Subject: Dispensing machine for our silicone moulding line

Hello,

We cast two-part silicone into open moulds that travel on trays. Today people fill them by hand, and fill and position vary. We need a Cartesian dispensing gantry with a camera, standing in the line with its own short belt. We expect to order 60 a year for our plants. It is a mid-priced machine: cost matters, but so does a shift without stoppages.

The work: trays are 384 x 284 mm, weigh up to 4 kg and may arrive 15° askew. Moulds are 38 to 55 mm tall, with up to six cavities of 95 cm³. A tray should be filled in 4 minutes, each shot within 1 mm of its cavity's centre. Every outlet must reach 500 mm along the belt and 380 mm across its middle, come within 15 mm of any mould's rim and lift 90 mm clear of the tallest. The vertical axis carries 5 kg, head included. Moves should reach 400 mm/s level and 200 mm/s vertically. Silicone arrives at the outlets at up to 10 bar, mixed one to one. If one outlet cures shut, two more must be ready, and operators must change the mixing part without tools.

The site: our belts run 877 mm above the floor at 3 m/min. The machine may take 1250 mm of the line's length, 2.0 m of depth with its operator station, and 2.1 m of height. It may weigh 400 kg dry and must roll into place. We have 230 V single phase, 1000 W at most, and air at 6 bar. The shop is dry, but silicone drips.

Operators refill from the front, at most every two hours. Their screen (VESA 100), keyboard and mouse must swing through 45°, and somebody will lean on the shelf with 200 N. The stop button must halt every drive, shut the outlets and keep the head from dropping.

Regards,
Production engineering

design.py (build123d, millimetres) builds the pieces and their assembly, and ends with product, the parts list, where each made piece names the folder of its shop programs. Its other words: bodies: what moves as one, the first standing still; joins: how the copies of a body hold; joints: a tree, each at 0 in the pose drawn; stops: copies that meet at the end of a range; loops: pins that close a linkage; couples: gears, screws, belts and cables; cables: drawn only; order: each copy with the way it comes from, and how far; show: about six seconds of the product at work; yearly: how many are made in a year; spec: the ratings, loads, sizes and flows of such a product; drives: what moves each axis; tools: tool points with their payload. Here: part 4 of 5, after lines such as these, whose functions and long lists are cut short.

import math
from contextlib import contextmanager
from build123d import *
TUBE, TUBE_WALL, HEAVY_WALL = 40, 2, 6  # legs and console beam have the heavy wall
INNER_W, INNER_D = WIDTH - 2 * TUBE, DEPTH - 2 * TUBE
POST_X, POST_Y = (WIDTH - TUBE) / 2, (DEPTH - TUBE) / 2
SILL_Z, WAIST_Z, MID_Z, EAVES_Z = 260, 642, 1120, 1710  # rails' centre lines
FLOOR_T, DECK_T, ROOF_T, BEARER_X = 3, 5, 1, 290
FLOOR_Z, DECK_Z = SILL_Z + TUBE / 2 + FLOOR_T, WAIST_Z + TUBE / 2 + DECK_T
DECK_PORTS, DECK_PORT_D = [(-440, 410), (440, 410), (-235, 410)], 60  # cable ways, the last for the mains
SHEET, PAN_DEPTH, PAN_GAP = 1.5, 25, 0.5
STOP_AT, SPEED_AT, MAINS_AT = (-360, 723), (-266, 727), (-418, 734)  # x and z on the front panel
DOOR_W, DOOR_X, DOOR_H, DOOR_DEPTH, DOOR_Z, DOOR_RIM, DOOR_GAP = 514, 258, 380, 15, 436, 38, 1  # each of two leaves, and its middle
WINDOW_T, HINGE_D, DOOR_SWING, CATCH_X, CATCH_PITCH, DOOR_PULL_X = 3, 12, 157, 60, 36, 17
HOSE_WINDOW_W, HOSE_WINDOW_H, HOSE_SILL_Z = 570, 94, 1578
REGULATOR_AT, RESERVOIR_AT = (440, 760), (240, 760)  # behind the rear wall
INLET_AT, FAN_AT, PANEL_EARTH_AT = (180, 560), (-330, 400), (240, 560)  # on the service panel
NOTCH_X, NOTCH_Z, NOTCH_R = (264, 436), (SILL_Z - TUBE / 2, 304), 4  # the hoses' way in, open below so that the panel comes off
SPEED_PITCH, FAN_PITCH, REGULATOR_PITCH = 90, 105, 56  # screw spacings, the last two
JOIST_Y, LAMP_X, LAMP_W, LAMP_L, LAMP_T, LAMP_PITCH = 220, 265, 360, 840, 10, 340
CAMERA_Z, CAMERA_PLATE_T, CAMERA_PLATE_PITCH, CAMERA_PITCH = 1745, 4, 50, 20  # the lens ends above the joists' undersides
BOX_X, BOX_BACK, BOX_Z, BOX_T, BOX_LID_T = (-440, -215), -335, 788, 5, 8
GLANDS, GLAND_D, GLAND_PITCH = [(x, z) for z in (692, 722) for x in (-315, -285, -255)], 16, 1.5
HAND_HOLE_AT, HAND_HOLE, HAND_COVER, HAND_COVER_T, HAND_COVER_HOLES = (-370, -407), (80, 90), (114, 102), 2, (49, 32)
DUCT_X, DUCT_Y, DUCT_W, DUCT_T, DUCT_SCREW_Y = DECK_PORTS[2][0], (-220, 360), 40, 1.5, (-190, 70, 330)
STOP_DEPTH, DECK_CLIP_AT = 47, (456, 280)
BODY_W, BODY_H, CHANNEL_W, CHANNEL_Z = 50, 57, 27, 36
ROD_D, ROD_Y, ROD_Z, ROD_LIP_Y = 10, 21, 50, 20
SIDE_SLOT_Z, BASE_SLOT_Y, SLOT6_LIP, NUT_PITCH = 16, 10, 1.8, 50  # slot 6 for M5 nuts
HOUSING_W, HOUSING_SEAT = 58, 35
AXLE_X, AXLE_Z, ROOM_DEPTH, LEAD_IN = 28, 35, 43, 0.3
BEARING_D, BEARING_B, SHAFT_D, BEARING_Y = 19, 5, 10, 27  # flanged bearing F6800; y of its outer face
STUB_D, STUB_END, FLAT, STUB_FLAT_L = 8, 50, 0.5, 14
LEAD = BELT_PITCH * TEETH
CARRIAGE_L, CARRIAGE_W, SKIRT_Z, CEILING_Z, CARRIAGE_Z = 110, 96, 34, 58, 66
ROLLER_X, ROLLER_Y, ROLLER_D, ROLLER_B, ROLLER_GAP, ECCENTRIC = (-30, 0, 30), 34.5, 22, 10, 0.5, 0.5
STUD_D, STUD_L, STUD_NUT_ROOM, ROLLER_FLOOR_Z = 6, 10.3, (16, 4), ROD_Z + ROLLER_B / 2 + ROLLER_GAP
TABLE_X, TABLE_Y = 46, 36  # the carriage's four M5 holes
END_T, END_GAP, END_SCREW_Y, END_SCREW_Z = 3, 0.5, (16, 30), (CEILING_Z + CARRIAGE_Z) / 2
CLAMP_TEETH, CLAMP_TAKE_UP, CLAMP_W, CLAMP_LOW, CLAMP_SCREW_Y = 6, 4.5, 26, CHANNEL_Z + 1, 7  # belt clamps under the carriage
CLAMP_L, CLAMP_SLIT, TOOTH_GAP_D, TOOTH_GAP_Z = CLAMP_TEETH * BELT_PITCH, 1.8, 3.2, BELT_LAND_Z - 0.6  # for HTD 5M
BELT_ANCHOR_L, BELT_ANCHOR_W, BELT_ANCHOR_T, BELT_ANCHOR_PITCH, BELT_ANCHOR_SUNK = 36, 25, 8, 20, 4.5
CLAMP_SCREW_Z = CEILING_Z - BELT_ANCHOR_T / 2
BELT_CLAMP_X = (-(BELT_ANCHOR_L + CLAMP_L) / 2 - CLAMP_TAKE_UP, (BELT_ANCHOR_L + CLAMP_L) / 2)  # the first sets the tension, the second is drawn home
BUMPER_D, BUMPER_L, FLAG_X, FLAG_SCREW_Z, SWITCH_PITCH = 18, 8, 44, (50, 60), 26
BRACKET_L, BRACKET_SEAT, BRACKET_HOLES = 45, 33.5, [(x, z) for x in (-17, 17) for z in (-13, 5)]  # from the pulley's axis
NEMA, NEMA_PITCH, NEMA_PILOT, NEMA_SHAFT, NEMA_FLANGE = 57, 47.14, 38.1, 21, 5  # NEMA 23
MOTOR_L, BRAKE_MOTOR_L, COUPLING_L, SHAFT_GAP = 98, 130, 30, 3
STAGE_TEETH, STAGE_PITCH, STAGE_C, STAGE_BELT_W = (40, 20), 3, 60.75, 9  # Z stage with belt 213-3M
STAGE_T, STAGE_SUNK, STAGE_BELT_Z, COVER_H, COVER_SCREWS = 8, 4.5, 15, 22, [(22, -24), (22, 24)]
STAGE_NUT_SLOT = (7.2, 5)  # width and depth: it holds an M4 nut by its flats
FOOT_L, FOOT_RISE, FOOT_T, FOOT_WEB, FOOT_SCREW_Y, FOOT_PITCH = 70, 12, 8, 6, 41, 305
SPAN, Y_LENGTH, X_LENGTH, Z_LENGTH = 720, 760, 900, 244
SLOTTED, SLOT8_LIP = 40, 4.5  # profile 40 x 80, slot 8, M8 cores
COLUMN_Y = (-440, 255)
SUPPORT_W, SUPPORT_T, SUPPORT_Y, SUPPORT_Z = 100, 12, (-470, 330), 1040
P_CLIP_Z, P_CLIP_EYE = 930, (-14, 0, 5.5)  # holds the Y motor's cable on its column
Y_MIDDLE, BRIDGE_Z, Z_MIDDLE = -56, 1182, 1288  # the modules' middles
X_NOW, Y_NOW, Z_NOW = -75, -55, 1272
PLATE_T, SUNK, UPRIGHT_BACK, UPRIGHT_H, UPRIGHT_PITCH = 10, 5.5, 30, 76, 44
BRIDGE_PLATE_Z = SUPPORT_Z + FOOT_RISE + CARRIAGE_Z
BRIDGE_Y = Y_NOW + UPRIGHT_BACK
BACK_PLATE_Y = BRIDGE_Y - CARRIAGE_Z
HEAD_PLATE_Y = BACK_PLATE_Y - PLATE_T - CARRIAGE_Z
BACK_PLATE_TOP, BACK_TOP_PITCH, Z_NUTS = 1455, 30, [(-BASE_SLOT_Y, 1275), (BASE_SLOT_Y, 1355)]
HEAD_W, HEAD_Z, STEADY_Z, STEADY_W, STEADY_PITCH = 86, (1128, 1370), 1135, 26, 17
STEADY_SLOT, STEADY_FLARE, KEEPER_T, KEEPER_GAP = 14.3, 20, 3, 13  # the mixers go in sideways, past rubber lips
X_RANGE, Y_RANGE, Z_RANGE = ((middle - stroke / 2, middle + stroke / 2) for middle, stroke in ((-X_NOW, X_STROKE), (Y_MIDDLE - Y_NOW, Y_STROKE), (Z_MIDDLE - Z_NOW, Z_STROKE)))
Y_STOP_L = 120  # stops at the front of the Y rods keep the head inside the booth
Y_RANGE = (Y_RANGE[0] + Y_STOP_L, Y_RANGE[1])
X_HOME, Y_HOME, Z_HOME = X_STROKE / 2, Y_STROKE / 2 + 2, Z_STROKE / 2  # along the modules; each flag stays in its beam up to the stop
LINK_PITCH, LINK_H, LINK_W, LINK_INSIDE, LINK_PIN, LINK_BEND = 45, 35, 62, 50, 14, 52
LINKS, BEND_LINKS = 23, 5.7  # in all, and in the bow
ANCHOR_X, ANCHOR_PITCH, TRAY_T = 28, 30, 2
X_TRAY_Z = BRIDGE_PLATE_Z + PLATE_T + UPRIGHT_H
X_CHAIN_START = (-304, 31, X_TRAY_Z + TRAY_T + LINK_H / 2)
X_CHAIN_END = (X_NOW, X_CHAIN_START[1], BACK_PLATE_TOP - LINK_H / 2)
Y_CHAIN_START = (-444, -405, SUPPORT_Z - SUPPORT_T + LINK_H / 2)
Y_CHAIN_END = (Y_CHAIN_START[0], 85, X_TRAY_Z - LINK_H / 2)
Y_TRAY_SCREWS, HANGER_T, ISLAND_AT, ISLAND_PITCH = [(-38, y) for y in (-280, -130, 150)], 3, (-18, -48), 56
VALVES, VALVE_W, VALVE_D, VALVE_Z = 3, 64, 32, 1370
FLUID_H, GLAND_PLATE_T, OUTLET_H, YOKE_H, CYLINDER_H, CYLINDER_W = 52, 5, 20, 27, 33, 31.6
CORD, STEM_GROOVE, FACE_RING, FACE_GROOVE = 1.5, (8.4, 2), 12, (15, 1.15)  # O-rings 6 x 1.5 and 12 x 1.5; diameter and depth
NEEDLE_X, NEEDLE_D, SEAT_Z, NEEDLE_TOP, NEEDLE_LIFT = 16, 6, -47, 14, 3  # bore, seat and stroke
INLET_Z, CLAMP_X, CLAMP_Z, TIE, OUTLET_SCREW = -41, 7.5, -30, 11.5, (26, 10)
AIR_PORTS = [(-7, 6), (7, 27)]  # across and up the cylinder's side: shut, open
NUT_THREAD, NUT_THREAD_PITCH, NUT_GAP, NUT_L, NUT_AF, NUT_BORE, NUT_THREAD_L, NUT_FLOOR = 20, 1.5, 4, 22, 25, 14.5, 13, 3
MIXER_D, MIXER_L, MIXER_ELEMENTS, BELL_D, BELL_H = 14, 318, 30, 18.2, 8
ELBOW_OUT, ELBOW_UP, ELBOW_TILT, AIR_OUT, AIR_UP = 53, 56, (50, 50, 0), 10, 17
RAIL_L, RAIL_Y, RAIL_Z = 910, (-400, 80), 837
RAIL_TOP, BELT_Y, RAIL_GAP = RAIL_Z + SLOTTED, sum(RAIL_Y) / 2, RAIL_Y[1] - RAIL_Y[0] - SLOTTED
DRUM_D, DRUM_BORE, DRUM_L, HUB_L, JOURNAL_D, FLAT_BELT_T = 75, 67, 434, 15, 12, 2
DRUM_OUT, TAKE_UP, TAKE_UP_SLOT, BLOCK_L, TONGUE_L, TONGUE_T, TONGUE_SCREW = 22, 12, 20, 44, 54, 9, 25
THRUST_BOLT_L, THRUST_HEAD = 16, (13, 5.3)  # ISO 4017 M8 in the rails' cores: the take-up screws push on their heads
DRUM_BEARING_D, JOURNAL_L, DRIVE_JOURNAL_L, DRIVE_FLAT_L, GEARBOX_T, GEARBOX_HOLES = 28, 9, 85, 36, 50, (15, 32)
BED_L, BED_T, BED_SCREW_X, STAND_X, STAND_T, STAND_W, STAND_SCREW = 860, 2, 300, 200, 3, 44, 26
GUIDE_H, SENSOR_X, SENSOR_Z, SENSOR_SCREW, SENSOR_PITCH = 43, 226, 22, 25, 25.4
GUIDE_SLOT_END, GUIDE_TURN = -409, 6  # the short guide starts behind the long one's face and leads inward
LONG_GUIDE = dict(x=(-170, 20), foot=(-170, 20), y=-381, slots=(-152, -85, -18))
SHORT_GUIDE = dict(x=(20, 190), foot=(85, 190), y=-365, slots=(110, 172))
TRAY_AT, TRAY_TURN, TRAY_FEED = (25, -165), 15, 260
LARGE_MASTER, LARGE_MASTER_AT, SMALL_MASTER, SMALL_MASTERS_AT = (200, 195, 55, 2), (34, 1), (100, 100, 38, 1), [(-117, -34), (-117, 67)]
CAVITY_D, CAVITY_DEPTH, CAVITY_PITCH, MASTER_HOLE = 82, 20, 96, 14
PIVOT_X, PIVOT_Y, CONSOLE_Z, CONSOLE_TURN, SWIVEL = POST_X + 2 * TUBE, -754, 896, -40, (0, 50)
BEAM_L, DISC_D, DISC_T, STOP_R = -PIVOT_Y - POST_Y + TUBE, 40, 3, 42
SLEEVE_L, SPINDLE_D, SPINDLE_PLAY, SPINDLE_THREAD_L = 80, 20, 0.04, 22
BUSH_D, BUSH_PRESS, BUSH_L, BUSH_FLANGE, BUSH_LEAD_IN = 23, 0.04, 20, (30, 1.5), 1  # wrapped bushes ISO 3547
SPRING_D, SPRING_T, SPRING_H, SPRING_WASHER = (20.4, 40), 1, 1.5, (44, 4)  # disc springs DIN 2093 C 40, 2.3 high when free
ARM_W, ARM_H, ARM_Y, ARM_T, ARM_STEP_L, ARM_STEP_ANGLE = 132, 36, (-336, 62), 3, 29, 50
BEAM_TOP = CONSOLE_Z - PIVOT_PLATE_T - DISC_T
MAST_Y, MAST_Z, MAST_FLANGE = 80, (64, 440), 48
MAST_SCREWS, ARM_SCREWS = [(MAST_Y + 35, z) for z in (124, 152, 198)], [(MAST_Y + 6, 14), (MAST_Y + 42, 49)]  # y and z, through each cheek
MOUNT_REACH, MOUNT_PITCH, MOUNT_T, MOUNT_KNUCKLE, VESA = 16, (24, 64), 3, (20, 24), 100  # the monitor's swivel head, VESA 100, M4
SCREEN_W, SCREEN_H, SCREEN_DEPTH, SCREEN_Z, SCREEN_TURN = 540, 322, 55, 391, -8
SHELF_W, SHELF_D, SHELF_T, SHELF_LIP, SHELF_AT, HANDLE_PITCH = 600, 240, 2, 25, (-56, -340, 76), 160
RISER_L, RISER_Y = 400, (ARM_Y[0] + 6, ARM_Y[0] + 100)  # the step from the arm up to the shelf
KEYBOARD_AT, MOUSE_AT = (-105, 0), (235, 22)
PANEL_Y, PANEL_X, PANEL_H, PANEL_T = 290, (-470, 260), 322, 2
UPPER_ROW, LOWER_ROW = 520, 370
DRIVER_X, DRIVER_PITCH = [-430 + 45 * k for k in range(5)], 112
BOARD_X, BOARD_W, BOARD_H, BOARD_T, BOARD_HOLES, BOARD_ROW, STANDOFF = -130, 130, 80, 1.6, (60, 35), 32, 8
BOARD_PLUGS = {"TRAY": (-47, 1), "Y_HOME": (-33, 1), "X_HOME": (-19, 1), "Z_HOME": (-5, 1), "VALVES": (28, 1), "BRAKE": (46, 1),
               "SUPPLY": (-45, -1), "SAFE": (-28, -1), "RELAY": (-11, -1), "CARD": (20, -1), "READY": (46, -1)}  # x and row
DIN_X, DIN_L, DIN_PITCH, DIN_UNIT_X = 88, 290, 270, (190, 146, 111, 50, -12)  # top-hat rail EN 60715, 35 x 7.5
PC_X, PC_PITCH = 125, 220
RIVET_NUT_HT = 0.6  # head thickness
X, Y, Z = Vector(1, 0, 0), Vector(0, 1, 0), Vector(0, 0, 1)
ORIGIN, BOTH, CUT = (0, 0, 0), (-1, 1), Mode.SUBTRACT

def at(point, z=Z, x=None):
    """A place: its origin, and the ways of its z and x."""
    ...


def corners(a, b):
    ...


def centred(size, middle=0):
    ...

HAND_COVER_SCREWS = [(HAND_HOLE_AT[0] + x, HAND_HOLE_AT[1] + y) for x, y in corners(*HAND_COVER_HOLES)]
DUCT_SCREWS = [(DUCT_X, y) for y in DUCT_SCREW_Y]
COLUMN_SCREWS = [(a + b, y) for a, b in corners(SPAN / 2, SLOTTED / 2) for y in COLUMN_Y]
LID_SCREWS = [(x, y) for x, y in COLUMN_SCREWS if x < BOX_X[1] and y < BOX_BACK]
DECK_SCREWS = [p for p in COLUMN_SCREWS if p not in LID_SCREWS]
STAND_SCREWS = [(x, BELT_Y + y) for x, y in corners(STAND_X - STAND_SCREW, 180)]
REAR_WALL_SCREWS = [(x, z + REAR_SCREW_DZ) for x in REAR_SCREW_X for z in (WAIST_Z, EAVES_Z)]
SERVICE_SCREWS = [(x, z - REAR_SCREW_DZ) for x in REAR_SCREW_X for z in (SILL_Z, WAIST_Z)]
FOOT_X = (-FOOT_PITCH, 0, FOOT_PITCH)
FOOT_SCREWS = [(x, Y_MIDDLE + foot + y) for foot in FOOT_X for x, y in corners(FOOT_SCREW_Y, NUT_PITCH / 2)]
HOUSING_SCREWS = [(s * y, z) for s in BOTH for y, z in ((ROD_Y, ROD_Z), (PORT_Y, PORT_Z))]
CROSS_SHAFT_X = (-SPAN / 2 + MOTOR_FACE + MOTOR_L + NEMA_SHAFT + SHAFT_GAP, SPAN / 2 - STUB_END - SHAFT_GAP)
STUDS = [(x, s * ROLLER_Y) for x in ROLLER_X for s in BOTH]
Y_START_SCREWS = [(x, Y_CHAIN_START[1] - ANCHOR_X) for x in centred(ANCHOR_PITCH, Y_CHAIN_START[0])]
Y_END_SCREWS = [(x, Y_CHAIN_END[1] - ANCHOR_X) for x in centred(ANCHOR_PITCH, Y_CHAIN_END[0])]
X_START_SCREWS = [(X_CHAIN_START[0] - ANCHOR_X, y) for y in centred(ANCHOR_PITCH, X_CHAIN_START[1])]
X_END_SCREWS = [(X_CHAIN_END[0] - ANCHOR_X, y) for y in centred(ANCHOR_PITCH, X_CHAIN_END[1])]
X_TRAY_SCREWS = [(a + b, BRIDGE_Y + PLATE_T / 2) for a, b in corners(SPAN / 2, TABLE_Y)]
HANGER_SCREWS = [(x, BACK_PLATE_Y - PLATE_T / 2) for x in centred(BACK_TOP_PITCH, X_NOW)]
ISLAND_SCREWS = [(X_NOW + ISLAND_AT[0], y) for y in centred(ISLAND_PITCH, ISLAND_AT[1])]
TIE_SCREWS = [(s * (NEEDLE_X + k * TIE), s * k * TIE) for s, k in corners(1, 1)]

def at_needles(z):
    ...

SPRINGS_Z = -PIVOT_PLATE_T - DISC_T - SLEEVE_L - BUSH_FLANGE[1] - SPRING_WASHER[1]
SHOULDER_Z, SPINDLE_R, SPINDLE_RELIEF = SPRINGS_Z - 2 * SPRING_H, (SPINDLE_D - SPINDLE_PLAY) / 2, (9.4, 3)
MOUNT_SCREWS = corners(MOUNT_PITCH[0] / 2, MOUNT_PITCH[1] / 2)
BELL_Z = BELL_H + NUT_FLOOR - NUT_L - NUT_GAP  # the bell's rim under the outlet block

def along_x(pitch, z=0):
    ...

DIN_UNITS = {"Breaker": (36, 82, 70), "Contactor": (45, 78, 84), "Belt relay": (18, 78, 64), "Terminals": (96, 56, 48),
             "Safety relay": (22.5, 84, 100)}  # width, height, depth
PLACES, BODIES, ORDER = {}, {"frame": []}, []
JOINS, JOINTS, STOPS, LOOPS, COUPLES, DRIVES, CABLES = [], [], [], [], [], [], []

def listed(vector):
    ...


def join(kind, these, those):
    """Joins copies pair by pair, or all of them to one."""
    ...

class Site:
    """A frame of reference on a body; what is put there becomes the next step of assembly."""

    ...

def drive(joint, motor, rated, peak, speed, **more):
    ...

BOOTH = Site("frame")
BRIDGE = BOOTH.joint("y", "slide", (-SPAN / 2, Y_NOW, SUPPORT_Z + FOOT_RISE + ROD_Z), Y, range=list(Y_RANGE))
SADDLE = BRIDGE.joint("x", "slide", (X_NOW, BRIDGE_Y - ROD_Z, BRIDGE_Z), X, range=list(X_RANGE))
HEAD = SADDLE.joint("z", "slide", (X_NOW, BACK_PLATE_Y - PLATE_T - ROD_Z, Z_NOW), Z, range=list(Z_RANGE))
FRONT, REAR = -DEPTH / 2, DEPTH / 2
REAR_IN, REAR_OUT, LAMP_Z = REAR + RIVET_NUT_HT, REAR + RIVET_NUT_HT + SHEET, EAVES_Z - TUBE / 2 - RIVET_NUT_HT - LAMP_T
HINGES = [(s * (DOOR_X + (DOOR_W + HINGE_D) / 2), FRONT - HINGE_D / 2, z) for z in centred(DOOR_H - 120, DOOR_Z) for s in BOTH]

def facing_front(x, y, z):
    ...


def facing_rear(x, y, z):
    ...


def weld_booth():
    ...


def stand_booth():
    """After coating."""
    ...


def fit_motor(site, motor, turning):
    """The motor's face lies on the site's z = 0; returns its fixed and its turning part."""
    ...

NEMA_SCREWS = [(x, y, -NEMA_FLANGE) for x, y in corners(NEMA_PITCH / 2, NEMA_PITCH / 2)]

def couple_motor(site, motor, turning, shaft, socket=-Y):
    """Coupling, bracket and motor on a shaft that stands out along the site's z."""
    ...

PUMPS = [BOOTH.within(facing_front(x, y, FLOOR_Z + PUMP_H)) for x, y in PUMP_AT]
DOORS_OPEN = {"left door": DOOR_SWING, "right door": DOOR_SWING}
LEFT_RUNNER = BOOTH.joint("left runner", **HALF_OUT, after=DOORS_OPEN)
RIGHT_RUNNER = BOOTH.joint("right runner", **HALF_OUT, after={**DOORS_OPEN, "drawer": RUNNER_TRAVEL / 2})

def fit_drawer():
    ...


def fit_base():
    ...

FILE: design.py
def fit_conveyor():
    line = BOOTH.within(Pos(0, BELT_Y, RAIL_Z))
    inner, outer, middle = RAIL_GAP / 2, RAIL_GAP / 2 + SLOTTED, (RAIL_GAP + SLOTTED) / 2
    # The short guide is turned about its far end. The long guide's middle slot stays empty.
    turn, far = math.radians(GUIDE_TURN), Vector(SHORT_GUIDE["x"][1], SHORT_GUIDE["y"])
    turned_x = [far.X + (x - far.X) / math.cos(turn) + (far.Y - RAIL_Y[0]) * math.tan(turn) for x in SHORT_GUIDE["slots"]]
    top_x = [*LONG_GUIDE["slots"][::2], *turned_x, SENSOR_X + SENSOR_SCREW]
    under = corners(STAND_X - STAND_SCREW, middle)
    with line.aside("conveyor frame", 190 * Z, -700 * Y):
        line.put("Slider bed")
        for s in BOTH:
            with line.aside(f"rail {'front' if s < 0 else 'rear'}", s * SLOTTED * Y):
                line.put("Conveyor rail", [at((-RAIL_L / 2, s * middle, 0), X, Z)])
                nuts = [at((x, s * (inner + SLOT8_LIP), SLOTTED / 2), -s * Y) for x in centred(2 * BED_SCREW_X)]
                nuts += [at((x, y, SLOT8_LIP - SLOTTED), -Z) for x, y in under if y * s > 0]
                line.put("Slot nut M6", nuts + [at((x, -middle, SLOTTED - SLOT8_LIP)) for x in top_x if s < 0], RAIL_L * X)
                for e in BOTH:
                    line.put("Slot nut M8", [at((e * (RAIL_L / 2 - TONGUE_SCREW), s * (outer - SLOT8_LIP), z), s * Y) for z in centred(SLOTTED)], e * 50 * X)
                line.put("Thrust bolt", [at((-RAIL_L / 2, s * middle, z), -X) for z in centred(SLOTTED)], -30 * X)
            line.screws("Button", 6, 12, s * Y, [(x, s * (inner - BED_T), SLOTTED / 2) for x in centred(2 * BED_SCREW_X)])
        line.put("Conveyor stand", [at((s * STAND_X, 0, DECK_Z - RAIL_Z), Z, s * X) for s in BOTH], -SLOTTED * Z)
        line.screws("Button", 6, 14, Z, [(x, y, -SLOTTED - STAND_T) for x, y in under])
    BOOTH.screws("Button", 5, 8, -Z, [(x, y, DECK_Z + STAND_T) for x, y in STAND_SCREWS])
    shells = []
    for e, name, end in ((-1, "idle drum", -RAIL_L / 2 - TAKE_UP), (1, "conveyor", RAIL_L / 2)):
        axle = line.within(Pos(end + e * DRUM_OUT, 0, 0))
        drum = axle.joint(name, "hinge", ORIGIN, Y)
        with line.aside(f"{name} with its blocks", 130 * Z, -e * 100 * X, -700 * Y):
            shells += drum.put("Drum shell", [at(ORIGIN, Y)])
            for s in BOTH:
                hub = drum.put("Drive hub" if e == s == 1 else "Drum hub", [at((0, s * DRUM_L / 2, 0), s * Y, -X)], s * 30 * Y)
                join("press", hub, shells[-1:])
                with line.aside(f"{name} block {'front' if s < 0 else 'rear'}", s * 100 * Y):
                    block = line.put("Bearing block", [at((end, s * inner, 0), e * s * Z, e * X)])
                    seat = [at((0, s * inner, 0), s * Y)]
                    rings = line.step(axle.add("Drum bearing", seat) + drum.add("Drum bearing inner", seat), -s * 20 * Y)
                    join("press", rings[:1], block)
                    join("glue", rings[1:], hub)
                    if e < 0:
                        line.screws("Set", 8, 25, X, [(-RAIL_L / 2 - THRUST_HEAD[1] - 25, s * middle, z) for z in centred(SLOTTED)], BLOCK_L)
        for s in BOTH:
            line.screws("Button", 8, 20, -s * Y, [(e * (RAIL_L / 2 - TONGUE_SCREW), s * (outer + TONGUE_T), z) for z in centred(SLOTTED)], then=[130 * Z, -700 * Y])
    face = [facing_rear(0, outer + TONGUE_T, 0)]
    drive("conveyor", line.step(axle.add("Gear motor", face) + drum.add("Gear motor sleeve", face), 60 * Y, -40 * X, 400 * Y), 6, 8, 90)
    axle.screws("Cap", 5, 60, -Y, [(x, outer + TONGUE_T + GEARBOX_T, z) for x, z in corners(*GEARBOX_HOLES)])
    belt = line.put("Flat belt", [(-TAKE_UP / 2, 0, 0)], in_place="threaded")
    COUPLES.append({"follows": "idle drum", "drive": "conveyor", "between": shells, "belt": belt[0]})
    BOOTH.put("Short guide", [Pos(far + RAIL_TOP * Z) * Rot(0, 0, GUIDE_TURN) * Pos(-far)], -200 * Y)
    BOOTH.put("Long guide", [(0, 0, RAIL_TOP)], -200 * Y)
    sensor = BOOTH.within(Pos(SENSOR_X, RAIL_Y[0], RAIL_TOP))
    with sensor.aside("tray sensor", -200 * Y):
        sensor.put("Sensor bracket")
        sensor.put("Tray sensor", [at((0, 0, SENSOR_Z), -X, -Y)], -20 * X)
        sensor.screws("Button", 3, 8, -X, [(SHEET, 0, z) for z in centred(SENSOR_PITCH, SENSOR_Z)])
    line.screws("Cap", 6, 12, -Z, [(x, -middle, SLOTTED + SHEET) for x in top_x])


def fit_housing(end, turning, stub=0):
    """A housing with its pulley; stub is the way of the shaft's free end along y. Returns shaft and pulley."""
    axle = end.within(Pos(AXLE_X, 0, AXLE_Z))
    spin, out = axle.within(body=turning), (stub or -1) * Y
    case = end.put("End housing")
    for s in BOTH:
        seat = [at((0, s * (BEARING_Y - BEARING_B), 0), s * Y)]
        outer, _ = axle.step(axle.add("Pulley bearing", seat) + spin.add("Pulley bearing inner", seat), s * 20 * Y)
        join("press", [outer], case)
    pulley = spin.put("Pulley", [at(ORIGIN, out, -X)], -50 * X)
    shaft = spin.put("Drive shaft" if stub else "Idler shaft", [at(ORIGIN, out, -X)], -90 * out)
    join("glue", [name for name in BODIES[turning] if name.startswith("Pulley bearing")][-2:], shaft)
    join("snap", spin.put("Circlip", [at(BEARING_Y * out, out, -X)], 30 * out), shaft)
    spin.screws("Set", 4, 4, X, [(FLAT - SHAFT_D / 2 - 4, 0, 0)], AXLE_X)
    return shaft + pulley


BUMPED = {"y left": Y_RANGE, "z": Z_RANGE}  # the modules whose bumpers end the travel


def fit_module(site, axis, name, length, now, stub, home=None, nuts=(), feet=()):
    """A belt module with its carriage at x = now and its driven shaft at +x. Returns that shaft."""
    letter, slide = axis.upper(), site.within(Pos(now, 0, 0), axis)
    body = site.put(f"{letter} body")
    rods = [site.put(f"{letter} rod", [(0, s * ROD_Y, ROD_Z)], s * 20 * Y)[0] for s in BOTH]
    join("glue", rods, body)  # clamped in their seats until the compound has set; the housings' screws hold their ends
    site.put("Double slot nut", [at((x, y, SLOT6_LIP), -Z) for x, y in nuts]
             + [at((x, s * (BODY_W / 2 - SLOT6_LIP), SIDE_SLOT_Z), s * Y) for x in feet for s in BOTH], length * X)
    if home is not None:
        site.put("Switch slot nut", [at((home + FLAG_X, BODY_W / 2 - SLOT6_LIP, SIDE_SLOT_Z), Y)], length * X)
        site.put("Home switch", [facing_rear(home + FLAG_X, BODY_W / 2, SIDE_SLOT_Z)], 20 * Y)
        site.screws("Button", 5, 10, -Y, [(x, BODY_W / 2 + 4, SIDE_SLOT_Z) for x in centred(SWITCH_PITCH, home + FLAG_X)])
    for s in BOTH if feet else ():
        site.put("Module foot", [at((x, 0, 0), Z, s * X) for x in feet], s * 40 * Y)
        site.screws("Cap", 5, 12, -s * Y, [(x, s * (BODY_W / 2 + FOOT_WEB), SIDE_SLOT_Z) for foot in feet for x in centred(NUT_PITCH, foot)])
    plates, clamps, bumpers, pulleys = [], [], [], []
    with site.aside(f"{name} carriage", length * X):
        slide.put("Carriage")
        for piece, y in (("Roller", ROLLER_Y), ("Eccentric roller", -ROLLER_Y)):
            slide.put(piece, [(x, y, ROD_Z) for x in ROLLER_X], -40 * Z)
        slide.put("Thin nut M6", [(x, y, CARRIAGE_Z - STUD_NUT_ROOM[1]) for x, y in STUDS], 20 * Z)
        slide.put("Belt anchor", [(0, 0, CLAMP_SCREW_Z)], -40 * Z)
        slide.screws("Cap", 4, 10, -Z, along_x(BELT_ANCHOR_PITCH, CARRIAGE_Z - BELT_ANCHOR_SUNK))
        for s in BOTH:
            end = slide.within(at((s * CARRIAGE_L / 2, 0, 0), s * X, s * Y))
            plates += end.put("End plate", [ORIGIN], 20 * Z)
            for kind, y in zip(("Cap", "Button"), END_SCREW_Y):
                end.screws(kind, 4, 10, -Z, [(x, END_SCREW_Z, END_T) for x in centred(2 * y)])
        if home is not None:
            slide.put("Flag", [facing_rear(FLAG_X, CARRIAGE_W / 2, 0)], 20 * Y)
            slide.screws("Button", 3, 6, -Y, [(FLAG_X, CARRIAGE_W / 2 + SHEET, z) for z in FLAG_SCREW_Z])
    for s, turning in zip(BOTH, (f"{name} idler", f"{axis} shaft")):
        end = site.within(at((s * length / 2, 0, 0), Z, s * X))
        if turning not in BODIES:
            site.joint(turning, "hinge", (s * (length / 2 + AXLE_X), 0, AXLE_Z), Y)
        with end.aside(f"{name} {'idle' if s < 0 else 'driven'} end", 30 * X):
            shaft, pulley = fit_housing(end, turning, stub if s > 0 else 0)
        pulleys.append(pulley)
        end.screws("Cap", 5, 45, -X, [(HOUSING_SEAT, y, z) for y, z in HOUSING_SCREWS], 20)
        short = Y_STOP_L if axis == "y" and s < 0 else 0
        for side, rod in zip(BOTH, rods):
            if short:
                stop = site.put("Travel stop", [at((s * (length - short) / 2 - side * short / 2, side * ROD_Y, ROD_Z), side * X, side * Y)], side * 20 * Y)
                join("glue", stop, [rod])
            bumper = site.put("Bumper", [at((s * ((length - BUMPER_L) / 2 - short) - side * BUMPER_L / 2, side * ROD_Y, ROD_Z), side * X, side * Y)], side * 20 * Y)
            join("glue", bumper, [rod])
        bumpers += bumper
        clamps += slide.put("Belt clamp", [at((BELT_CLAMP_X[s > 0], 0, 0), Z, s * X)], s * 1.5 * CLAMP_L * X, 30 * Z)
    # The belt is open: it is threaded through both housings, the loose clamps are slid onto its ends, and their screws draw it taut.
    belt = site.put(f"{letter} belt", [facing_front(-length / 2 - AXLE_X, 0, AXLE_Z)], in_place="threaded")
    for s, x, reach in zip(BOTH, BELT_CLAMP_X, (-2, 3)):
        slide.screws("Cap", 4, 40, -s * X, [(x + s * CLAMP_L / 2, y, CLAMP_SCREW_Z) for y in centred(2 * CLAMP_SCREW_Y)], reach, [30 * Z])
    if stub < 0:
        sense = round(getattr(site.way(X), letter))  # the X module lies against its axis, with its motor at the left
        COUPLES.append({"follows": f"{axis} shaft", "drive": axis, "ratio": sense * 360 / LEAD, "between": [pulleys[1], clamps[1]], "belt": belt[0]})
    COUPLES.append({"follows": f"{name} idler", "drive": f"{axis} shaft", "between": pulleys, "belt": belt[0]})
    if name in BUMPED:
        STOPS.extend({"joint": axis, "at": end, "between": list(pair)} for end, *pair in zip(BUMPED[name], plates, bumpers))
    return shaft


Y_MODULES = [BOOTH.within(at((s * SPAN / 2, Y_MIDDLE, SUPPORT_Z + FOOT_RISE), Z, Y)) for s in BOTH]
X_MODULE = BRIDGE.within(at((0, BRIDGE_Y, BRIDGE_Z), -Y, -X))
Z_MODULE = SADDLE.within(at((X_NOW, BACK_PLATE_Y - PLATE_T, Z_MIDDLE), -Y, Z))
CABLE_CLIP = BOOTH.within(facing_rear((SLOTTED - SPAN) / 2, COLUMN_Y[1] + SLOTTED / 2, P_CLIP_Z))


def motor_side(module, length):
    return module.within(facing_front(length / 2 + AXLE_X, -HOUSING_W / 2, AXLE_Z))


def fit_y_axis():
    BOOTH.put("Short column", [(-SPAN / 2, COLUMN_Y[0], BOX_Z)], 200 * Z, -300 * Y)
    BOOTH.put("Column", [(SPAN / 2, COLUMN_Y[0], DECK_Z)], 320 * Z, -300 * Y)
    BOOTH.put("Column", [(x, COLUMN_Y[1], DECK_Z) for x in centred(SPAN)], 320 * Z, 300 * Y)
    BOOTH.screws("Cap", 8, 25, Z, [(x, y, DECK_Z - DECK_T) for x, y in DECK_SCREWS], 40, [-800 * Y])
    BOOTH.screws("Cap", 8, 25, Z, [(x, y, BOX_Z - BOX_LID_T) for x, y in LID_SCREWS], 160, [-200 * Y])
    BOOTH.put("Box cover", [(*HAND_HOLE_AT, DECK_Z - DECK_T)], -60 * Z, -200 * Y)
    BOOTH.screws("Button", 5, 8, Z, [(x, y, DECK_Z - DECK_T - HAND_COVER_T) for x, y in HAND_COVER_SCREWS], 40, [-200 * Y])
    CABLE_CLIP.put("Slot nut M6", [at((0, 0, -SLOT8_LIP), Z, Y)], 130 * Y, 400 * Z)
    CABLE_CLIP.put("Cable clip", [ORIGIN], 400 * Z)
    CABLE_CLIP.screws("Button", 6, 12, -Z, [(0, 0, SHEET)], 400)
    with BOOTH.aside("left support", 20 * Z, -1000 * Y):
        under = SUPPORT_Z - SUPPORT_T - TRAY_T
        BOOTH.clinch(4, BOOTH.put("Y chain tray", [(0, 0, under)]), -Z, [(x, y, under) for x, y in Y_START_SCREWS])
        BOOTH.put("Support plate", [(-SPAN / 2, 0, SUPPORT_Z)], 30 * Z)
        BOOTH.screws("Button", 5, 12, Z, [(x - SPAN / 2, y, under) for x, y in Y_TRAY_SCREWS])
    BOOTH.put("Support plate", [(SPAN / 2, 0, SUPPORT_Z)], -1000 * Y)
    BOOTH.screws("Button", 8, 25, -Z, [(x, y, SUPPORT_Z - 5) for x, y in COLUMN_SCREWS])
    axle = Site("y shaft", Pos(0, Y_MIDDLE + Y_LENGTH / 2 + AXLE_X, SUPPORT_Z + FOOT_RISE + AXLE_Z))
    for s, module, name, end in zip(BOTH, Y_MODULES, ("y left", "y right"), CROSS_SHAFT_X):
        seat = [at((end + s * (SHAFT_GAP + COUPLING_L) / 2, 0, 0), -s * X)]
        if s > 0:
            coupling = axle.put("Coupling", seat, 30 * X, 200 * Y)
        with BOOTH.aside(f"{name} module", 20 * X, -1000 * Y):
            shaft = fit_module(module, "y", name, Y_LENGTH, Y_NOW - Y_MIDDLE, s, Y_HOME if s > 0 else None, feet=FOOT_X)
        for side in BOTH:
            BOOTH.screws("Cap", 5, 16, -Z, [(s * SPAN / 2 + x, y, SUPPORT_Z + FOOT_T) for x, y in FOOT_SCREWS if x * side > 0], then=[side * 30 * X, -900 * Y])
        if s < 0:
            motor = couple_motor(motor_side(module, Y_LENGTH), "Y motor", "y shaft", shaft)
            drive("y", motor, 80, 160, 500)
            shaft, coupling = motor[1], axle.put("Coupling", seat, 30 * X, 200 * Y)
            cross = axle.put("Cross shaft", [at((CROSS_SHAFT_X[1], 0, 0), X)], 30 * X, 200 * Y)
        join("clamp", [shaft, *cross], coupling)


def fit_x_axis():
    for s in BOTH:
        end = BRIDGE.within(Pos(s * SPAN / 2, Y_NOW, BRIDGE_PLATE_Z))
        with end.aside(f"bridge end {'left' if s < 0 else 'right'}", 20 * Z, -700 * Y):
            end.put("Bridge plate")
            end.put("Upright", [facing_front(0, UPRIGHT_BACK + PLATE_T, PLATE_T)], 20 * Z)
            end.screws("Cap", 5, 16, Z, [(x, UPRIGHT_BACK + PLATE_T / 2, SUNK) for x in centred(UPRIGHT_PITCH)])
        end.screws("Cap", 5, 16, -Z, [(x, y, PLATE_T - SUNK) for x, y in corners(TABLE_Y, TABLE_X)], UPRIGHT_H, [-700 * Y])
    with BRIDGE.aside("x module", -24 * X, -700 * Y):
        shaft = fit_module(X_MODULE, "x", "x", X_LENGTH, -X_NOW, -1, X_HOME, nuts=corners(SPAN / 2, BASE_SLOT_Y))
        drive("x", couple_motor(motor_side(X_MODULE, X_LENGTH), "Motor", "x shaft", shaft), 80, 160, 500)
    ORDER[-1]["turn"] = {"at": [INNER_W / 2, 0, BRIDGE_Z - HOUSING_W / 2], "axis": [0, 1, 0], "angle": 16}  # tilted, it passes between the posts
    X_MODULE.screws("Cap", 5, 16, Z, [(x, y, -PLATE_T) for middle, y in corners(SPAN / 2, BASE_SLOT_Y) for x in centred(NUT_PITCH, middle)])
    with BRIDGE.aside("x chain tray", 700 * Y):
        tray = BRIDGE.put("X chain tray", [(0, 0, X_TRAY_Z)])
        BRIDGE.clinch(4, tray, -Z, [(x, y, X_TRAY_Z) for x, y in X_START_SCREWS])
        BRIDGE.clinch(4, tray, Z, [(x, y, X_TRAY_Z + TRAY_T) for x, y in Y_END_SCREWS])
    BRIDGE.screws("Button", 5, 10, -Z, [(x, y, X_TRAY_Z + TRAY_T) for x, y in X_TRAY_SCREWS])


STAGE = motor_side(Z_MODULE, Z_LENGTH)
Z_MOTOR = STAGE.within(Pos(STAGE_C, 0, 0))


def fit_stage_pulley(site, piece, flat, screw):
    hub = site.within(at((0, 0, STAGE_BELT_Z), Z, flat))
    pulley = hub.put(piece, [ORIGIN], 20 * Z)
    hub.screws("Set", 4, screw, -X, [(STUB_D / 2 - FLAT + screw, 0, 0)], 20)
    return pulley


def fit_z_axis():
    back = SADDLE.within(facing_front(X_NOW, BACK_PLATE_Y, BRIDGE_Z))
    back.put("Back plate", [ORIGIN], 600 * Z)
    back.screws("Cap", 5, 16, -Z, [(x, y, PLATE_T - SUNK) for x, y in corners(TABLE_X, TABLE_Y)])
    with SADDLE.aside("z module", -600 * Y):
        fit_module(Z_MODULE, "z", "z", Z_LENGTH, Z_NOW - Z_MIDDLE, -1, Z_HOME, nuts=[(z - Z_MIDDLE, -x) for x, z in Z_NUTS])
        rotor = Z_MOTOR.joint("z rotor", "hinge", ORIGIN, -Z)
        STAGE.put("Stage plate", [ORIGIN], 40 * Z)
        STAGE.screws("Cap", 4, 10, -Z, [(x, y, STAGE_T - STAGE_SUNK) for x, y in BRACKET_HOLES])
        with STAGE.aside("z motor", -40 * Z):
            drive("z", fit_motor(Z_MOTOR, "Z motor", "z rotor"), 160, 320, 250, brake=True)
            pinion = fit_stage_pulley(rotor, "Stage pinion", X, 4)
        wheel = fit_stage_pulley(STAGE.within(body="z shaft"), "Stage wheel", -X, 12)
        belt = STAGE.put("Stage belt", [(0, 0, STAGE_BELT_Z)], in_place="threaded")  # with the motor at the inner end of its slots
        Z_MOTOR.put("Lock nut M4", [(x, y, STAGE_T - STAGE_NUT_SLOT[1]) for x, y, _ in NEMA_SCREWS], 30 * Z)
        Z_MOTOR.screws("Cap", 4, 16, Z, NEMA_SCREWS, BRAKE_MOTOR_L)
        COUPLES.append({"follows": "z rotor", "drive": "z shaft", "between": pinion + wheel, "belt": belt[0]})
        STAGE.put("Stage cover", [(0, 0, STAGE_T)], 30 * Z)
        STAGE.screws("Cap", 4, 25, -Z, [(x, y, STAGE_T + COVER_H - 4) for x, y in COVER_SCREWS])
    SADDLE.screws("Cap", 5, 16, -Y, [(X_NOW + x, BACK_PLATE_Y, z) for x, middle in Z_NUTS for z in centred(NUT_PITCH, middle)])
    with SADDLE.aside("valve island", 700 * Y):
        SADDLE.clinch(4, SADDLE.put("Chain hanger", [(0, 0, BACK_PLATE_TOP)]), Z, [(x, y, BACK_PLATE_TOP + HANGER_T) for x, y in X_END_SCREWS])
        SADDLE.put("Valve island", [(X_NOW + ISLAND_AT[0], ISLAND_AT[1], BACK_PLATE_TOP)], -20 * Z)
        SADDLE.screws("Button", 4, 10, -Z, [(x, y, BACK_PLATE_TOP + HANGER_T) for x, y in ISLAND_SCREWS])
    SADDLE.screws("Button", 5, 12, -Z, [(x, y, BACK_PLATE_TOP + HANGER_T) for x, y in HANGER_SCREWS])


VALVE_SITES = [HEAD.within(Pos(X_NOW, HEAD_PLATE_Y - PLATE_T - (k + 0.5) * VALVE_D, VALVE_Z)) for k in range(VALVES)]
OUTLET_Z = -FLUID_H - OUTLET_H
TIP_Z = OUTLET_Z + BELL_Z - MIXER_L


def valve_side(k, s):
    """One needle's half of a valve, its ports facing +x."""
    return VALVE_SITES[k].within(at((s * NEEDLE_X, 0, 0), Z, s * X))


def air_elbows(k, s):
    return [valve_side(k, s).within(at((CYLINDER_W / 2, y, YOKE_H + z), X, Z)) for y, z in AIR_PORTS]


def hose_elbow(k, s):
    return valve_side(k, s).within(at((VALVE_W / 2 - NEEDLE_X, 0, INLET_Z), X, Z) * Rot(0, 0, ELBOW_TILT[k] if s < 0 else 0))


def fit_valve(k):
    valve = VALVE_SITES[k]
    body = valve.put("Fluid body")
    valve.put("O-ring", at_needles(-GLAND_PLATE_T - STEM_GROOVE[1] / 2), 20 * Z)
    valve.put("Gland plate", [ORIGIN], 20 * Z)
    valve.put("O-ring", at_needles(-STEM_GROOVE[1] / 2), 20 * Z)
    valve.put("Yoke", [ORIGIN], 30 * Z)
    for s, part in zip(BOTH, "ab"):
        lift = valve_side(k, s).joint(f"needle {k + 1}{part}", "slide", ORIGIN, -Z, range=[0, NEEDLE_LIFT])
        cylinder = valve.step(valve_side(k, s).add("Cylinder", [(0, 0, YOKE_H)]) + lift.add("Cylinder rod", [(0, 0, YOKE_H)]), 100 * Z)
        drive(lift.body, cylinder, 130, 150, 100)
        STOPS.append({"joint": lift.body, "at": 0, "between": lift.put("Needle", [ORIGIN], -90 * Z) + body})
        STOPS.append({"joint": lift.body, "at": NEEDLE_LIFT, "between": cylinder})
    valve.screws("Cap", 4, 75, -Z, [(x, y, YOKE_H + CYLINDER_H) for x, y in TIE_SCREWS], 40)
    with valve.aside(f"outlet {k + 1}", -20 * Z):
        valve.put("Outlet block", [(0, 0, OUTLET_Z)])
        valve.put("Face ring", at_needles(-FLUID_H - FACE_GROOVE[1] / 2), 20 * Z)
        for s in BOTH:
            valve.put("Plug", [at((s * VALVE_W / 2, 0, OUTLET_Z + OUTLET_H / 2), s * X)], s * 20 * X)
    valve.screws("Cap", 4, 25, Z, [(x, y, OUTLET_Z + 4.5) for x, y in corners(*OUTLET_SCREW)])
    for s in BOTH:
        valve.step([name for elbow in air_elbows(k, s) for name in elbow.add("Air elbow")], s * 20 * X)


def fit_head():
    front = HEAD.within(facing_front(X_NOW, HEAD_PLATE_Y, Z_NOW))
    with front.aside("head plate", 600 * Z):
        front.put("Head plate")
        steady = HEAD.within(Pos(X_NOW, HEAD_PLATE_Y - PLATE_T, STEADY_Z))
        join("glue", steady.put("Steady bar", [ORIGIN], -20 * Y), steady.put("Keeper", [(0, 0, -PLATE_T / 2 - KEEPER_T)], -20 * Z))
        front.screws("Button", 4, 16, Z, [(x, STEADY_Z - Z_NOW, 0) for x in centred(STEADY_PITCH)])
    front.screws("Cap", 5, 16, -Z, [(x, y, PLATE_T - SUNK) for x, y in corners(TABLE_Y, TABLE_X)])
    for k in range(VALVES):
        with HEAD.aside(f"valve {k + 1}", -600 * Y):
            fit_valve(k)
    VALVE_SITES[-1].screws("Cap", 5, 100, Y, [(x, SUNK - VALVE_D / 2, CLAMP_Z) for x in centred(2 * CLAMP_X)], finish="blackened steel")
    for k in range(VALVES):
        for s in BOTH:
            hose_elbow(k, s).put("Hose elbow", [ORIGIN], 80 * Z)
    for k, valve in reversed(list(enumerate(VALVE_SITES))):  # each as it is changed in service: in from the right, and up onto its nose
        with valve.aside(f"mixer {k + 1}", -20 * Z, 150 * X, 100 * Z, -600 * Y):
            valve.put("Mixer nut", [(0, 0, OUTLET_Z - NUT_GAP)])
            valve.put("Middle mixer" if k == 1 else "Mixer", [(0, 0, OUTLET_Z + BELL_Z)], (MIXER_L + NUT_L) * Z)


def chain_headings(reach, rise):
    """The links' headings in degrees when the chain's moving end is so far on from its fixed one, and so high."""
    bend, turn = LINKS / 2, 170
    for _ in range(400):
        headings = [turn * math.sin(math.pi / 2 * min(max((k - bend) / BEND_LINKS, 0), 1)) for k in range(LINKS)]
        short = reach - LINK_PITCH * sum(math.cos(math.radians(h)) for h in headings)
        low = rise - LINK_PITCH * sum(math.sin(math.radians(h)) for h in headings)
        if math.hypot(short, low) < 0.001:
            break
        bend, turn = bend + short / LINK_PITCH / 4, turn - low / 10
    return headings


class Chain:
    """A cable chain that runs out along way."""

    def __init__(self, on, axis, start, end, way, lying):
        self.site, self.axis, self.lying = on.within(at(start, Z, way)), axis, lying
        self.reach, self.rise = (Vector(end) - Vector(start)).dot(way), end[2] - start[2]
        self.headings, self.links = chain_headings(self.reach, self.rise), []
        self.end = self.site.within(Location((self.reach, 0, self.rise), (0, 180, 0)), axis)
        self.drawn = self.bends()

    def bends(self, travel=0):
        headings = chain_headings(self.reach + travel, self.rise)
        return {f"{self.axis} link {k + 1}": headings[k] - headings[k - 1] for k in range(self.lying, LINKS)}

    def way_through(self, across, up):
        return [link.via((LINK_PITCH / 2, across, up), X) for link in self.links] + [self.end.via((ANCHOR_X + 12, across, up), X)]

    def fit(self, *way_out):
        for site, piece, toward in ((self.end, "Moving chain end", 1), (self.site, "Fixed chain end", -1)):
            site.step(site.add(piece) + site.add("Chain plugs", [ORIGIN] if toward > 0 else []), 40 * Z)
            site.screws("Button", 4, 8, -Z, [(toward * ANCHOR_X, y, 3 - LINK_H / 2) for y in centred(ANCHOR_PITCH)], then=way_out if toward > 0 else ())
        site, pivot, bends = self.site, Vector(), self.drawn
        for k, heading in enumerate(self.headings):
            name = f"{self.axis} link {k + 1}"
            if name in bends:
                site = site.joint(name, "hinge", pivot, -Y, range=[-round(bends[name], 2), round(LINK_BEND - bends[name], 2)], limp=True)
            link = site.within(Location(pivot, (0, -heading, 0)))
            link.step(link.add("Chain link") + link.add("Chain plugs"), in_place="opened")
            self.links.append(link)
            pivot += (LINK_PITCH * X).rotate(Axis.Y, -heading)
        LOOPS.append({"between": [site.body, self.axis], "at": listed(self.end.point(ORIGIN)), "axis": listed(site.way(Y))})


Y_CHAIN = Chain(BOOTH, "y", Y_CHAIN_START, Y_CHAIN_END, Y, 10)
X_CHAIN = Chain(BRIDGE, "x", X_CHAIN_START, X_CHAIN_END, X, 7)


def fit_roof_gear():
    BOOTH.put("Lamp", [(s * LAMP_X, 0, LAMP_Z) for s in BOTH], -1000 * Y)
    BOOTH.screws("Button", 5, 25, Z, [(s * LAMP_X + x, y, LAMP_Z) for s in BOTH for x, y in corners(LAMP_PITCH / 2, JOIST_Y)])
    mount = BOOTH.within(facing_rear(0, TUBE / 2 - JOIST_Y + RIVET_NUT_HT, EAVES_Z))
    with BOOTH.aside("camera", 60 * Z):
        mount.put("Camera plate")
        mount.put("Camera", [(0, CAMERA_Z - EAVES_Z, CAMERA_PLATE_T)], 20 * Z)
        mount.screws("Button", 3, 8, Z, [(x, CAMERA_Z - EAVES_Z, 0) for x in centred(CAMERA_PITCH)])
    mount.screws("Button", 5, 16, -Z, along_x(CAMERA_PLATE_PITCH, CAMERA_PLATE_T), 30, [-120 * Y, 800 * Z])

def fit_controls():
    stop, speed, mains = (BOOTH.within(facing_front(x, FRONT, z)) for x, z in (STOP_AT, SPEED_AT, MAINS_AT))
    button = stop.joint("stop button", "slide", ORIGIN, -Z, range=[0, 5], holds_by=["Stop head-1", "Stop body-1"])
    stop.step(stop.add("Stop body") + button.add("Stop head"), 30 * Z)
    stop.put("Stop contacts", [ORIGIN], -60 * Z, -200 * Y, 200 * Z)  # from below, through the hand hole
    join("snap", mains.put("Mains switch", [ORIGIN], 40 * Z), ["Front panel-1"])
    speed.put("Speed controller", [ORIGIN], 100 * Z)
    speed.screws("Button", 4, 8, -Z, [(0, y, 4) for y in centred(SPEED_PITCH)])
    BOOTH.put("Cable gland", [facing_rear(x, BOX_BACK, z) for x, z in GLANDS], 900 * Y)
    trunking = BOOTH.put("Trunking", [(DUCT_X, DUCT_Y[0], DECK_Z)], 20 * Z, 800 * Y)
    BOOTH.screws("Button", 5, 8, -Z, [(x, y, DECK_Z + DUCT_T) for x, y in DUCT_SCREWS], DUCT_W, [800 * Y])
    join("snap", BOOTH.put("Trunking lid", [(DUCT_X, DUCT_Y[0], DECK_Z + DUCT_W)], 20 * Z, 800 * Y), trunking)
    BOOTH.put("Cable clip", [(*DECK_CLIP_AT, DECK_Z)], 20 * Z, 300 * Y)
    BOOTH.screws("Button", 6, 12, -Z, [(*DECK_CLIP_AT, DECK_Z + SHEET)], then=[300 * Y])


def hang_door():
    face = FRONT - DOOR_GAP - DOOR_DEPTH
    for k, (s, name) in enumerate(zip(BOTH, DOORS_OPEN)):
        catch, hinges = BOOTH.within(Pos(s * CATCH_X, -POST_Y, WAIST_Z - TUBE / 2 - RIVET_NUT_HT)), HINGES[k::2]
        magnet = catch.put("Catch", [ORIGIN], -100 * Y)
        catch.screws("Button", 5, 16, Z, along_x(CATCH_PITCH, -3), then=[-100 * Y])
        door = BOOTH.joint(name, "hinge", hinges[0], s * Z, range=[0, DOOR_SWING], holds_by="hand", lifts_off=True)  # shut, the magnet holds it
        with door.aside(name, 25 * Z, -60 * Y):
            leaf = door.put("Door", [at((s * DOOR_X, face, DOOR_Z), Y, -s * X)])
            join("weld", door.put("Hinge cap", hinges, s * 20 * X), leaf)
            join("glue", door.put("Window", [facing_rear(s * DOOR_X, face + SHEET, DOOR_Z)], 30 * Y), leaf)  # after coating, with elastic tape
            pull = door.within(at((s * DOOR_PULL_X, face, DOOR_Z), -Y, Z))
            pull.put("Handle", [ORIGIN], 20 * Z)
            pull.screws("Button", 5, 10, Z, along_x(HANDLE_PITCH, -SHEET))
        ORDER[-1]["turn"] = {"at": list(hinges[0]), "axis": [0, 0, s], "angle": 90}  # it is hung while open
        STOPS.append({"joint": name, "at": 0, "between": leaf + magnet})


def close_rear():
    with BOOTH.aside("rear wall", 30 * Y):
        BOOTH.put("Rear wall", [facing_front(0, REAR_OUT, 0)])
        for piece, (middle, z) in (("Regulator", REGULATOR_AT), ("Reservoir", RESERVOIR_AT)):
            BOOTH.put(piece, [facing_rear(middle, REAR_OUT, z)], 40 * Y)
            BOOTH.screws("Button", 4, 8, Y, [(x, REAR_IN, z) for x in centred(REGULATOR_PITCH, middle)])
    with BOOTH.aside("service panel", 60 * Y):
        panel = BOOTH.put("Service panel", [facing_front(0, REAR_OUT, 0)])
        join("snap", BOOTH.put("Mains inlet", [facing_rear(INLET_AT[0], REAR_OUT, INLET_AT[1])], 40 * Y), panel)
        join("clamp", BOOTH.put("Edge trim", [(sum(NOTCH_X) / 2, REAR_IN + SHEET / 2, NOTCH_Z[1])], -20 * Z), panel)
        earth = BOOTH.within(facing_front(PANEL_EARTH_AT[0], REAR_IN, PANEL_EARTH_AT[1]))  # on a masked spot
        earth.screws("Button", 4, 8, Z, [(0, 0, -SHEET)])
        earth.put("Earth tag", [ORIGIN], 20 * Z)
        earth.put("Lock nut M4", [(0, 0, 1)], 20 * Z)
        BOOTH.put("Fan", [facing_front(FAN_AT[0], REAR_IN, FAN_AT[1])], -40 * Y)
        BOOTH.screws("Button", 4, 10, -Y, [(FAN_AT[0] + x, REAR_OUT, FAN_AT[1] + z) for x, z in corners(FAN_PITCH / 2, FAN_PITCH / 2)])
    BOOTH.screws("Button", 5, 16, -Y, [(x, REAR_OUT, z) for x, z in REAR_WALL_SCREWS + SERVICE_SCREWS])


PIVOT = BOOTH.within(Pos(PIVOT_X, PIVOT_Y, CONSOLE_Z))
CONSOLE = PIVOT.joint("console", "hinge", ORIGIN, Z, range=list(SWIVEL), holds_by=["Friction disc-1", "Pivot plate-1"]).within(Rot(0, 0, CONSOLE_TURN))
MAST, SHELF = CONSOLE.within(Pos(0, MAST_Y, 0)), CONSOLE.within(Pos(SHELF_AT))
SCREEN = MAST.within(Location((0, -MOUNT_REACH, SCREEN_Z), SCREEN_TURN) * Pos(0, -MOUNT_REACH, 0))  # on the monitor's back


def fit_console():
    below = BEAM_TOP - CONSOLE_Z
    stop = PIVOT.screws("Cap", 6, 8, -Z, [(-STOP_R, 0, below)])
    bushes = PIVOT.put("Bush", [(0, 0, below - BUSH_LEAD_IN - BUSH_L)], 30 * Z) + PIVOT.put("Flanged bush", [(0, 0, below - SLEEVE_L)], -30 * Z)
    join("press", bushes, ["Pivot sleeve-1"])
    PIVOT.put("Friction disc", [(0, 0, below)], 20 * Z)
    with CONSOLE.aside("console", 130 * Z):
        base = CONSOLE.put("Pivot plate")
        join("weld", CONSOLE.put("Spindle", [ORIGIN], 130 * Z), base)
        arm = CONSOLE.put("Console arm", [ORIGIN], 50 * Z)
        riser = CONSOLE.put("Shelf riser", [(SHELF_AT[0], sum(RISER_Y) / 2, ARM_H)], 40 * Z)
        board = SHELF.put("Shelf", [ORIGIN], 40 * Z)
        join("weld", arm + riser + board, base + arm + riser)
        for s in BOTH:
            CONSOLE.clinch(5, arm, -s * X, [(s * (ARM_W / 2 - ARM_T), y, z) for y, z in ARM_SCREWS])
        SHELF.put("Handle", [facing_front(0, -SHELF_D / 2, -SHELF_LIP / 2)], -20 * Y)
        SHELF.screws("Button", 5, 10, -Y, [(x, SHELF_T - SHELF_D / 2, -SHELF_LIP / 2) for x in centred(HANDLE_PITCH)])
    STOPS.extend({"joint": "console", "at": end, "between": base + stop} for end in SWIVEL)
    for piece, z, way in (("Thrust washer", SPRINGS_Z, Z), ("Disc spring", SPRINGS_Z, -Z), ("Disc spring", SHOULDER_Z, Z), ("End washer", SHOULDER_Z, -Z),
                          ("Lock nut M12", SHOULDER_Z - SPRING_WASHER[1], -Z)):  # 5 N m of friction, about 10 N at the handle
        CONSOLE.put(piece, [at((0, 0, z), way)], -40 * Z)
    for s in BOTH:
        CONSOLE.put("Mast cheek", [at((s * (ARM_W + ARM_T) / 2, 0, 0), X)], s * 30 * X)
        CONSOLE.screws("Button", 5, 10, -s * X, [(s * (ARM_W / 2 + ARM_T), y, z) for y, z in ARM_SCREWS])
    with MAST.aside("mast", 200 * Z, -500 * Y):
        vesa, knuckle = SCREEN.within(facing_front(0, 0, 0)), MAST.within(facing_front(0, -MOUNT_REACH, SCREEN_Z))
        vesa.step(vesa.add("Monitor") + vesa.add("Screen"))
        vesa.step(vesa.add("Mount plate", [(0, 0, -MOUNT_REACH)]) + knuckle.add("Mount base"), -30 * Z)
        vesa.screws("Button", 4, 10, Z, [(x, y, -MOUNT_T) for x, y in corners(VESA / 2, VESA / 2)])
        with MAST.aside("mast with its nuts", 30 * Y):
            mast = MAST.put("Mast")
            for s in BOTH:
                CONSOLE.clinch(5, mast, -s * X, [(s * (ARM_W / 2 - ARM_T), y, z) for y, z in MAST_SCREWS])
        knuckle.screws("Button", 5, 8, Z, [(x, y, -MOUNT_REACH - ARM_T) for x, y in MOUNT_SCREWS])
    for s in BOTH:
        CONSOLE.screws("Button", 5, 10, -s * X, [(s * (ARM_W / 2 + ARM_T), y, z) for y, z in MAST_SCREWS])
    join("rests", SHELF.put("Keyboard", [(*KEYBOARD_AT, SHELF_T)], 40 * Z), board)
    mouse = SHELF.within(Pos(*MOUSE_AT, SHELF_T))
    join("rests", mouse.step(mouse.add("Mouse") + mouse.add("Mouse grips") + mouse.add("Mouse wheel"), 40 * Z)[:1], board)


TRAY = BOOTH.within(Pos(*TRAY_AT, RAIL_Z + DRUM_D / 2 + FLAT_BELT_T)).joint("tray", "slide", ORIGIN, X, range=[0, TRAY_FEED], loose=True).within(Rot(0, 0, TRAY_TURN))
CAVITIES = [(x, y, 1 + SMALL_MASTER[2] - CAVITY_DEPTH) for x, y in SMALL_MASTERS_AT]
CAVITIES += [(LARGE_MASTER_AT[0] + x, LARGE_MASTER_AT[1] + y, 1 + LARGE_MASTER[2] - CAVITY_DEPTH) for x, y in corners(CAVITY_PITCH / 2, CAVITY_PITCH / 2)]


def load_tray():
    tray = TRAY.put("Tray", [ORIGIN], (-900 * X).rotate(Axis.Z, -TRAY_TURN))
    masters = TRAY.put("Small master", [(x, y, 1) for x, y in SMALL_MASTERS_AT], 40 * Z) + TRAY.put("Large master", [(*LARGE_MASTER_AT, 1)], 40 * Z)
    join("rests", masters, tray)
    join("rests", TRAY.put("Casting", CAVITIES, 20 * Z), masters + masters[-1:] * 3)  # poured as a liquid


weld_booth()
stand_booth()
fit_controls()
fit_base()
fit_drawer()
fit_conveyor()
fit_y_axis()
fit_x_axis()
fit_z_axis()
fit_head()
Y_CHAIN.fit()
X_CHAIN.fit(-250 * X, -700 * Y)
fit_roof_gear()
hang_door()
close_rear()
fit_console()
load_tray()


# ---------------------------------------------------------------- Cables, hoses and tubes

CABLE, GREY_CABLE, WHITE_CABLE, EARTH_WIRE = "black rubber", "#b9babd plastic", "white plastic", "#9bc531 plastic"
BLUE_HOSE, RED_HOSE, DC_PAIR = "#2f7fe0 plastic", "#f0555a plastic", "a red and a black wire"
LEFT_PORT, RIGHT_PORT, MAINS_PORT = (Vector(x, y, DECK_Z) for x, y in DECK_PORTS)
HOSE_D, HOSE_Z, LOOP_Z = 11, FLOOR_Z + 8, 130  # hoses in the notch, and the bottom of the loops that they draw on as the head travels
HOSE_BOW_R, HOSE_BOW_Y, HOSE_BOW_TOP = 50, REAR_OUT + 10, HOSE_SILL_Z + 20  # their stiffness carries them over the window's sill


def cable(d, finish, *stations):
    CABLES.append({"d": d, "finish": finish, "through": list(stations)})


def on_panel(x, z, height):
    return Vector(x, PANEL_Y + height, z)


def driver_plug(k, row):
    """Drivers: X, Y, Z, pump a, pump b. Rows: -1 supply, 0 step and direction, 1 motor and encoder."""
    return on_panel(DRIVER_X[k], UPPER_ROW + 28 * row, 78)


def board_plug(name):
    x, row = BOARD_PLUGS[name]
    return on_panel(BOARD_X - x, UPPER_ROW + BOARD_ROW * row, STANDOFF - PANEL_T + BOARD_T + 9)


def din_plug(unit, x=0, row=1):
    _, height, depth = DIN_UNITS[unit]
    return on_panel(DIN_UNIT_X[list(DIN_UNITS).index(unit)] + x, UPPER_ROW + row * (height / 4 + 11 if height > 60 else 12), depth - 18 * (height > 60))


def supply_plug(supply, z):
    return on_panel(supply["x"] - supply["size"][0] / 2 + 8, LOWER_ROW + z, 18)


def pc_plug(x):
    return on_panel(PC_X + x, LOWER_ROW - 45, 60)


def motor_plug(face, length=MOTOR_L):
    return face.via((0, -NEMA / 2 - 8, 15 - length), Y)


def up_through(plug, port, height):
    """The corners from a plug in the base up through a deck port."""
    return [plug, (plug.X, port.Y, plug.Z), (port.X, port.Y, WAIST_Z - 35), port + height * Z]


def from_regulator(k, y):
    """The corners of an air line from the regulator through the service panel's notch, as far as y."""
    x, out, (middle, z) = sum(NOTCH_X) / 2 + 10 * (1 - k), REAR_OUT + 19 + 10 * k, REGULATOR_AT
    return [(middle - 21, out, z), (x, out, z), (x, out, HOSE_Z), (x, y, HOSE_Z)]
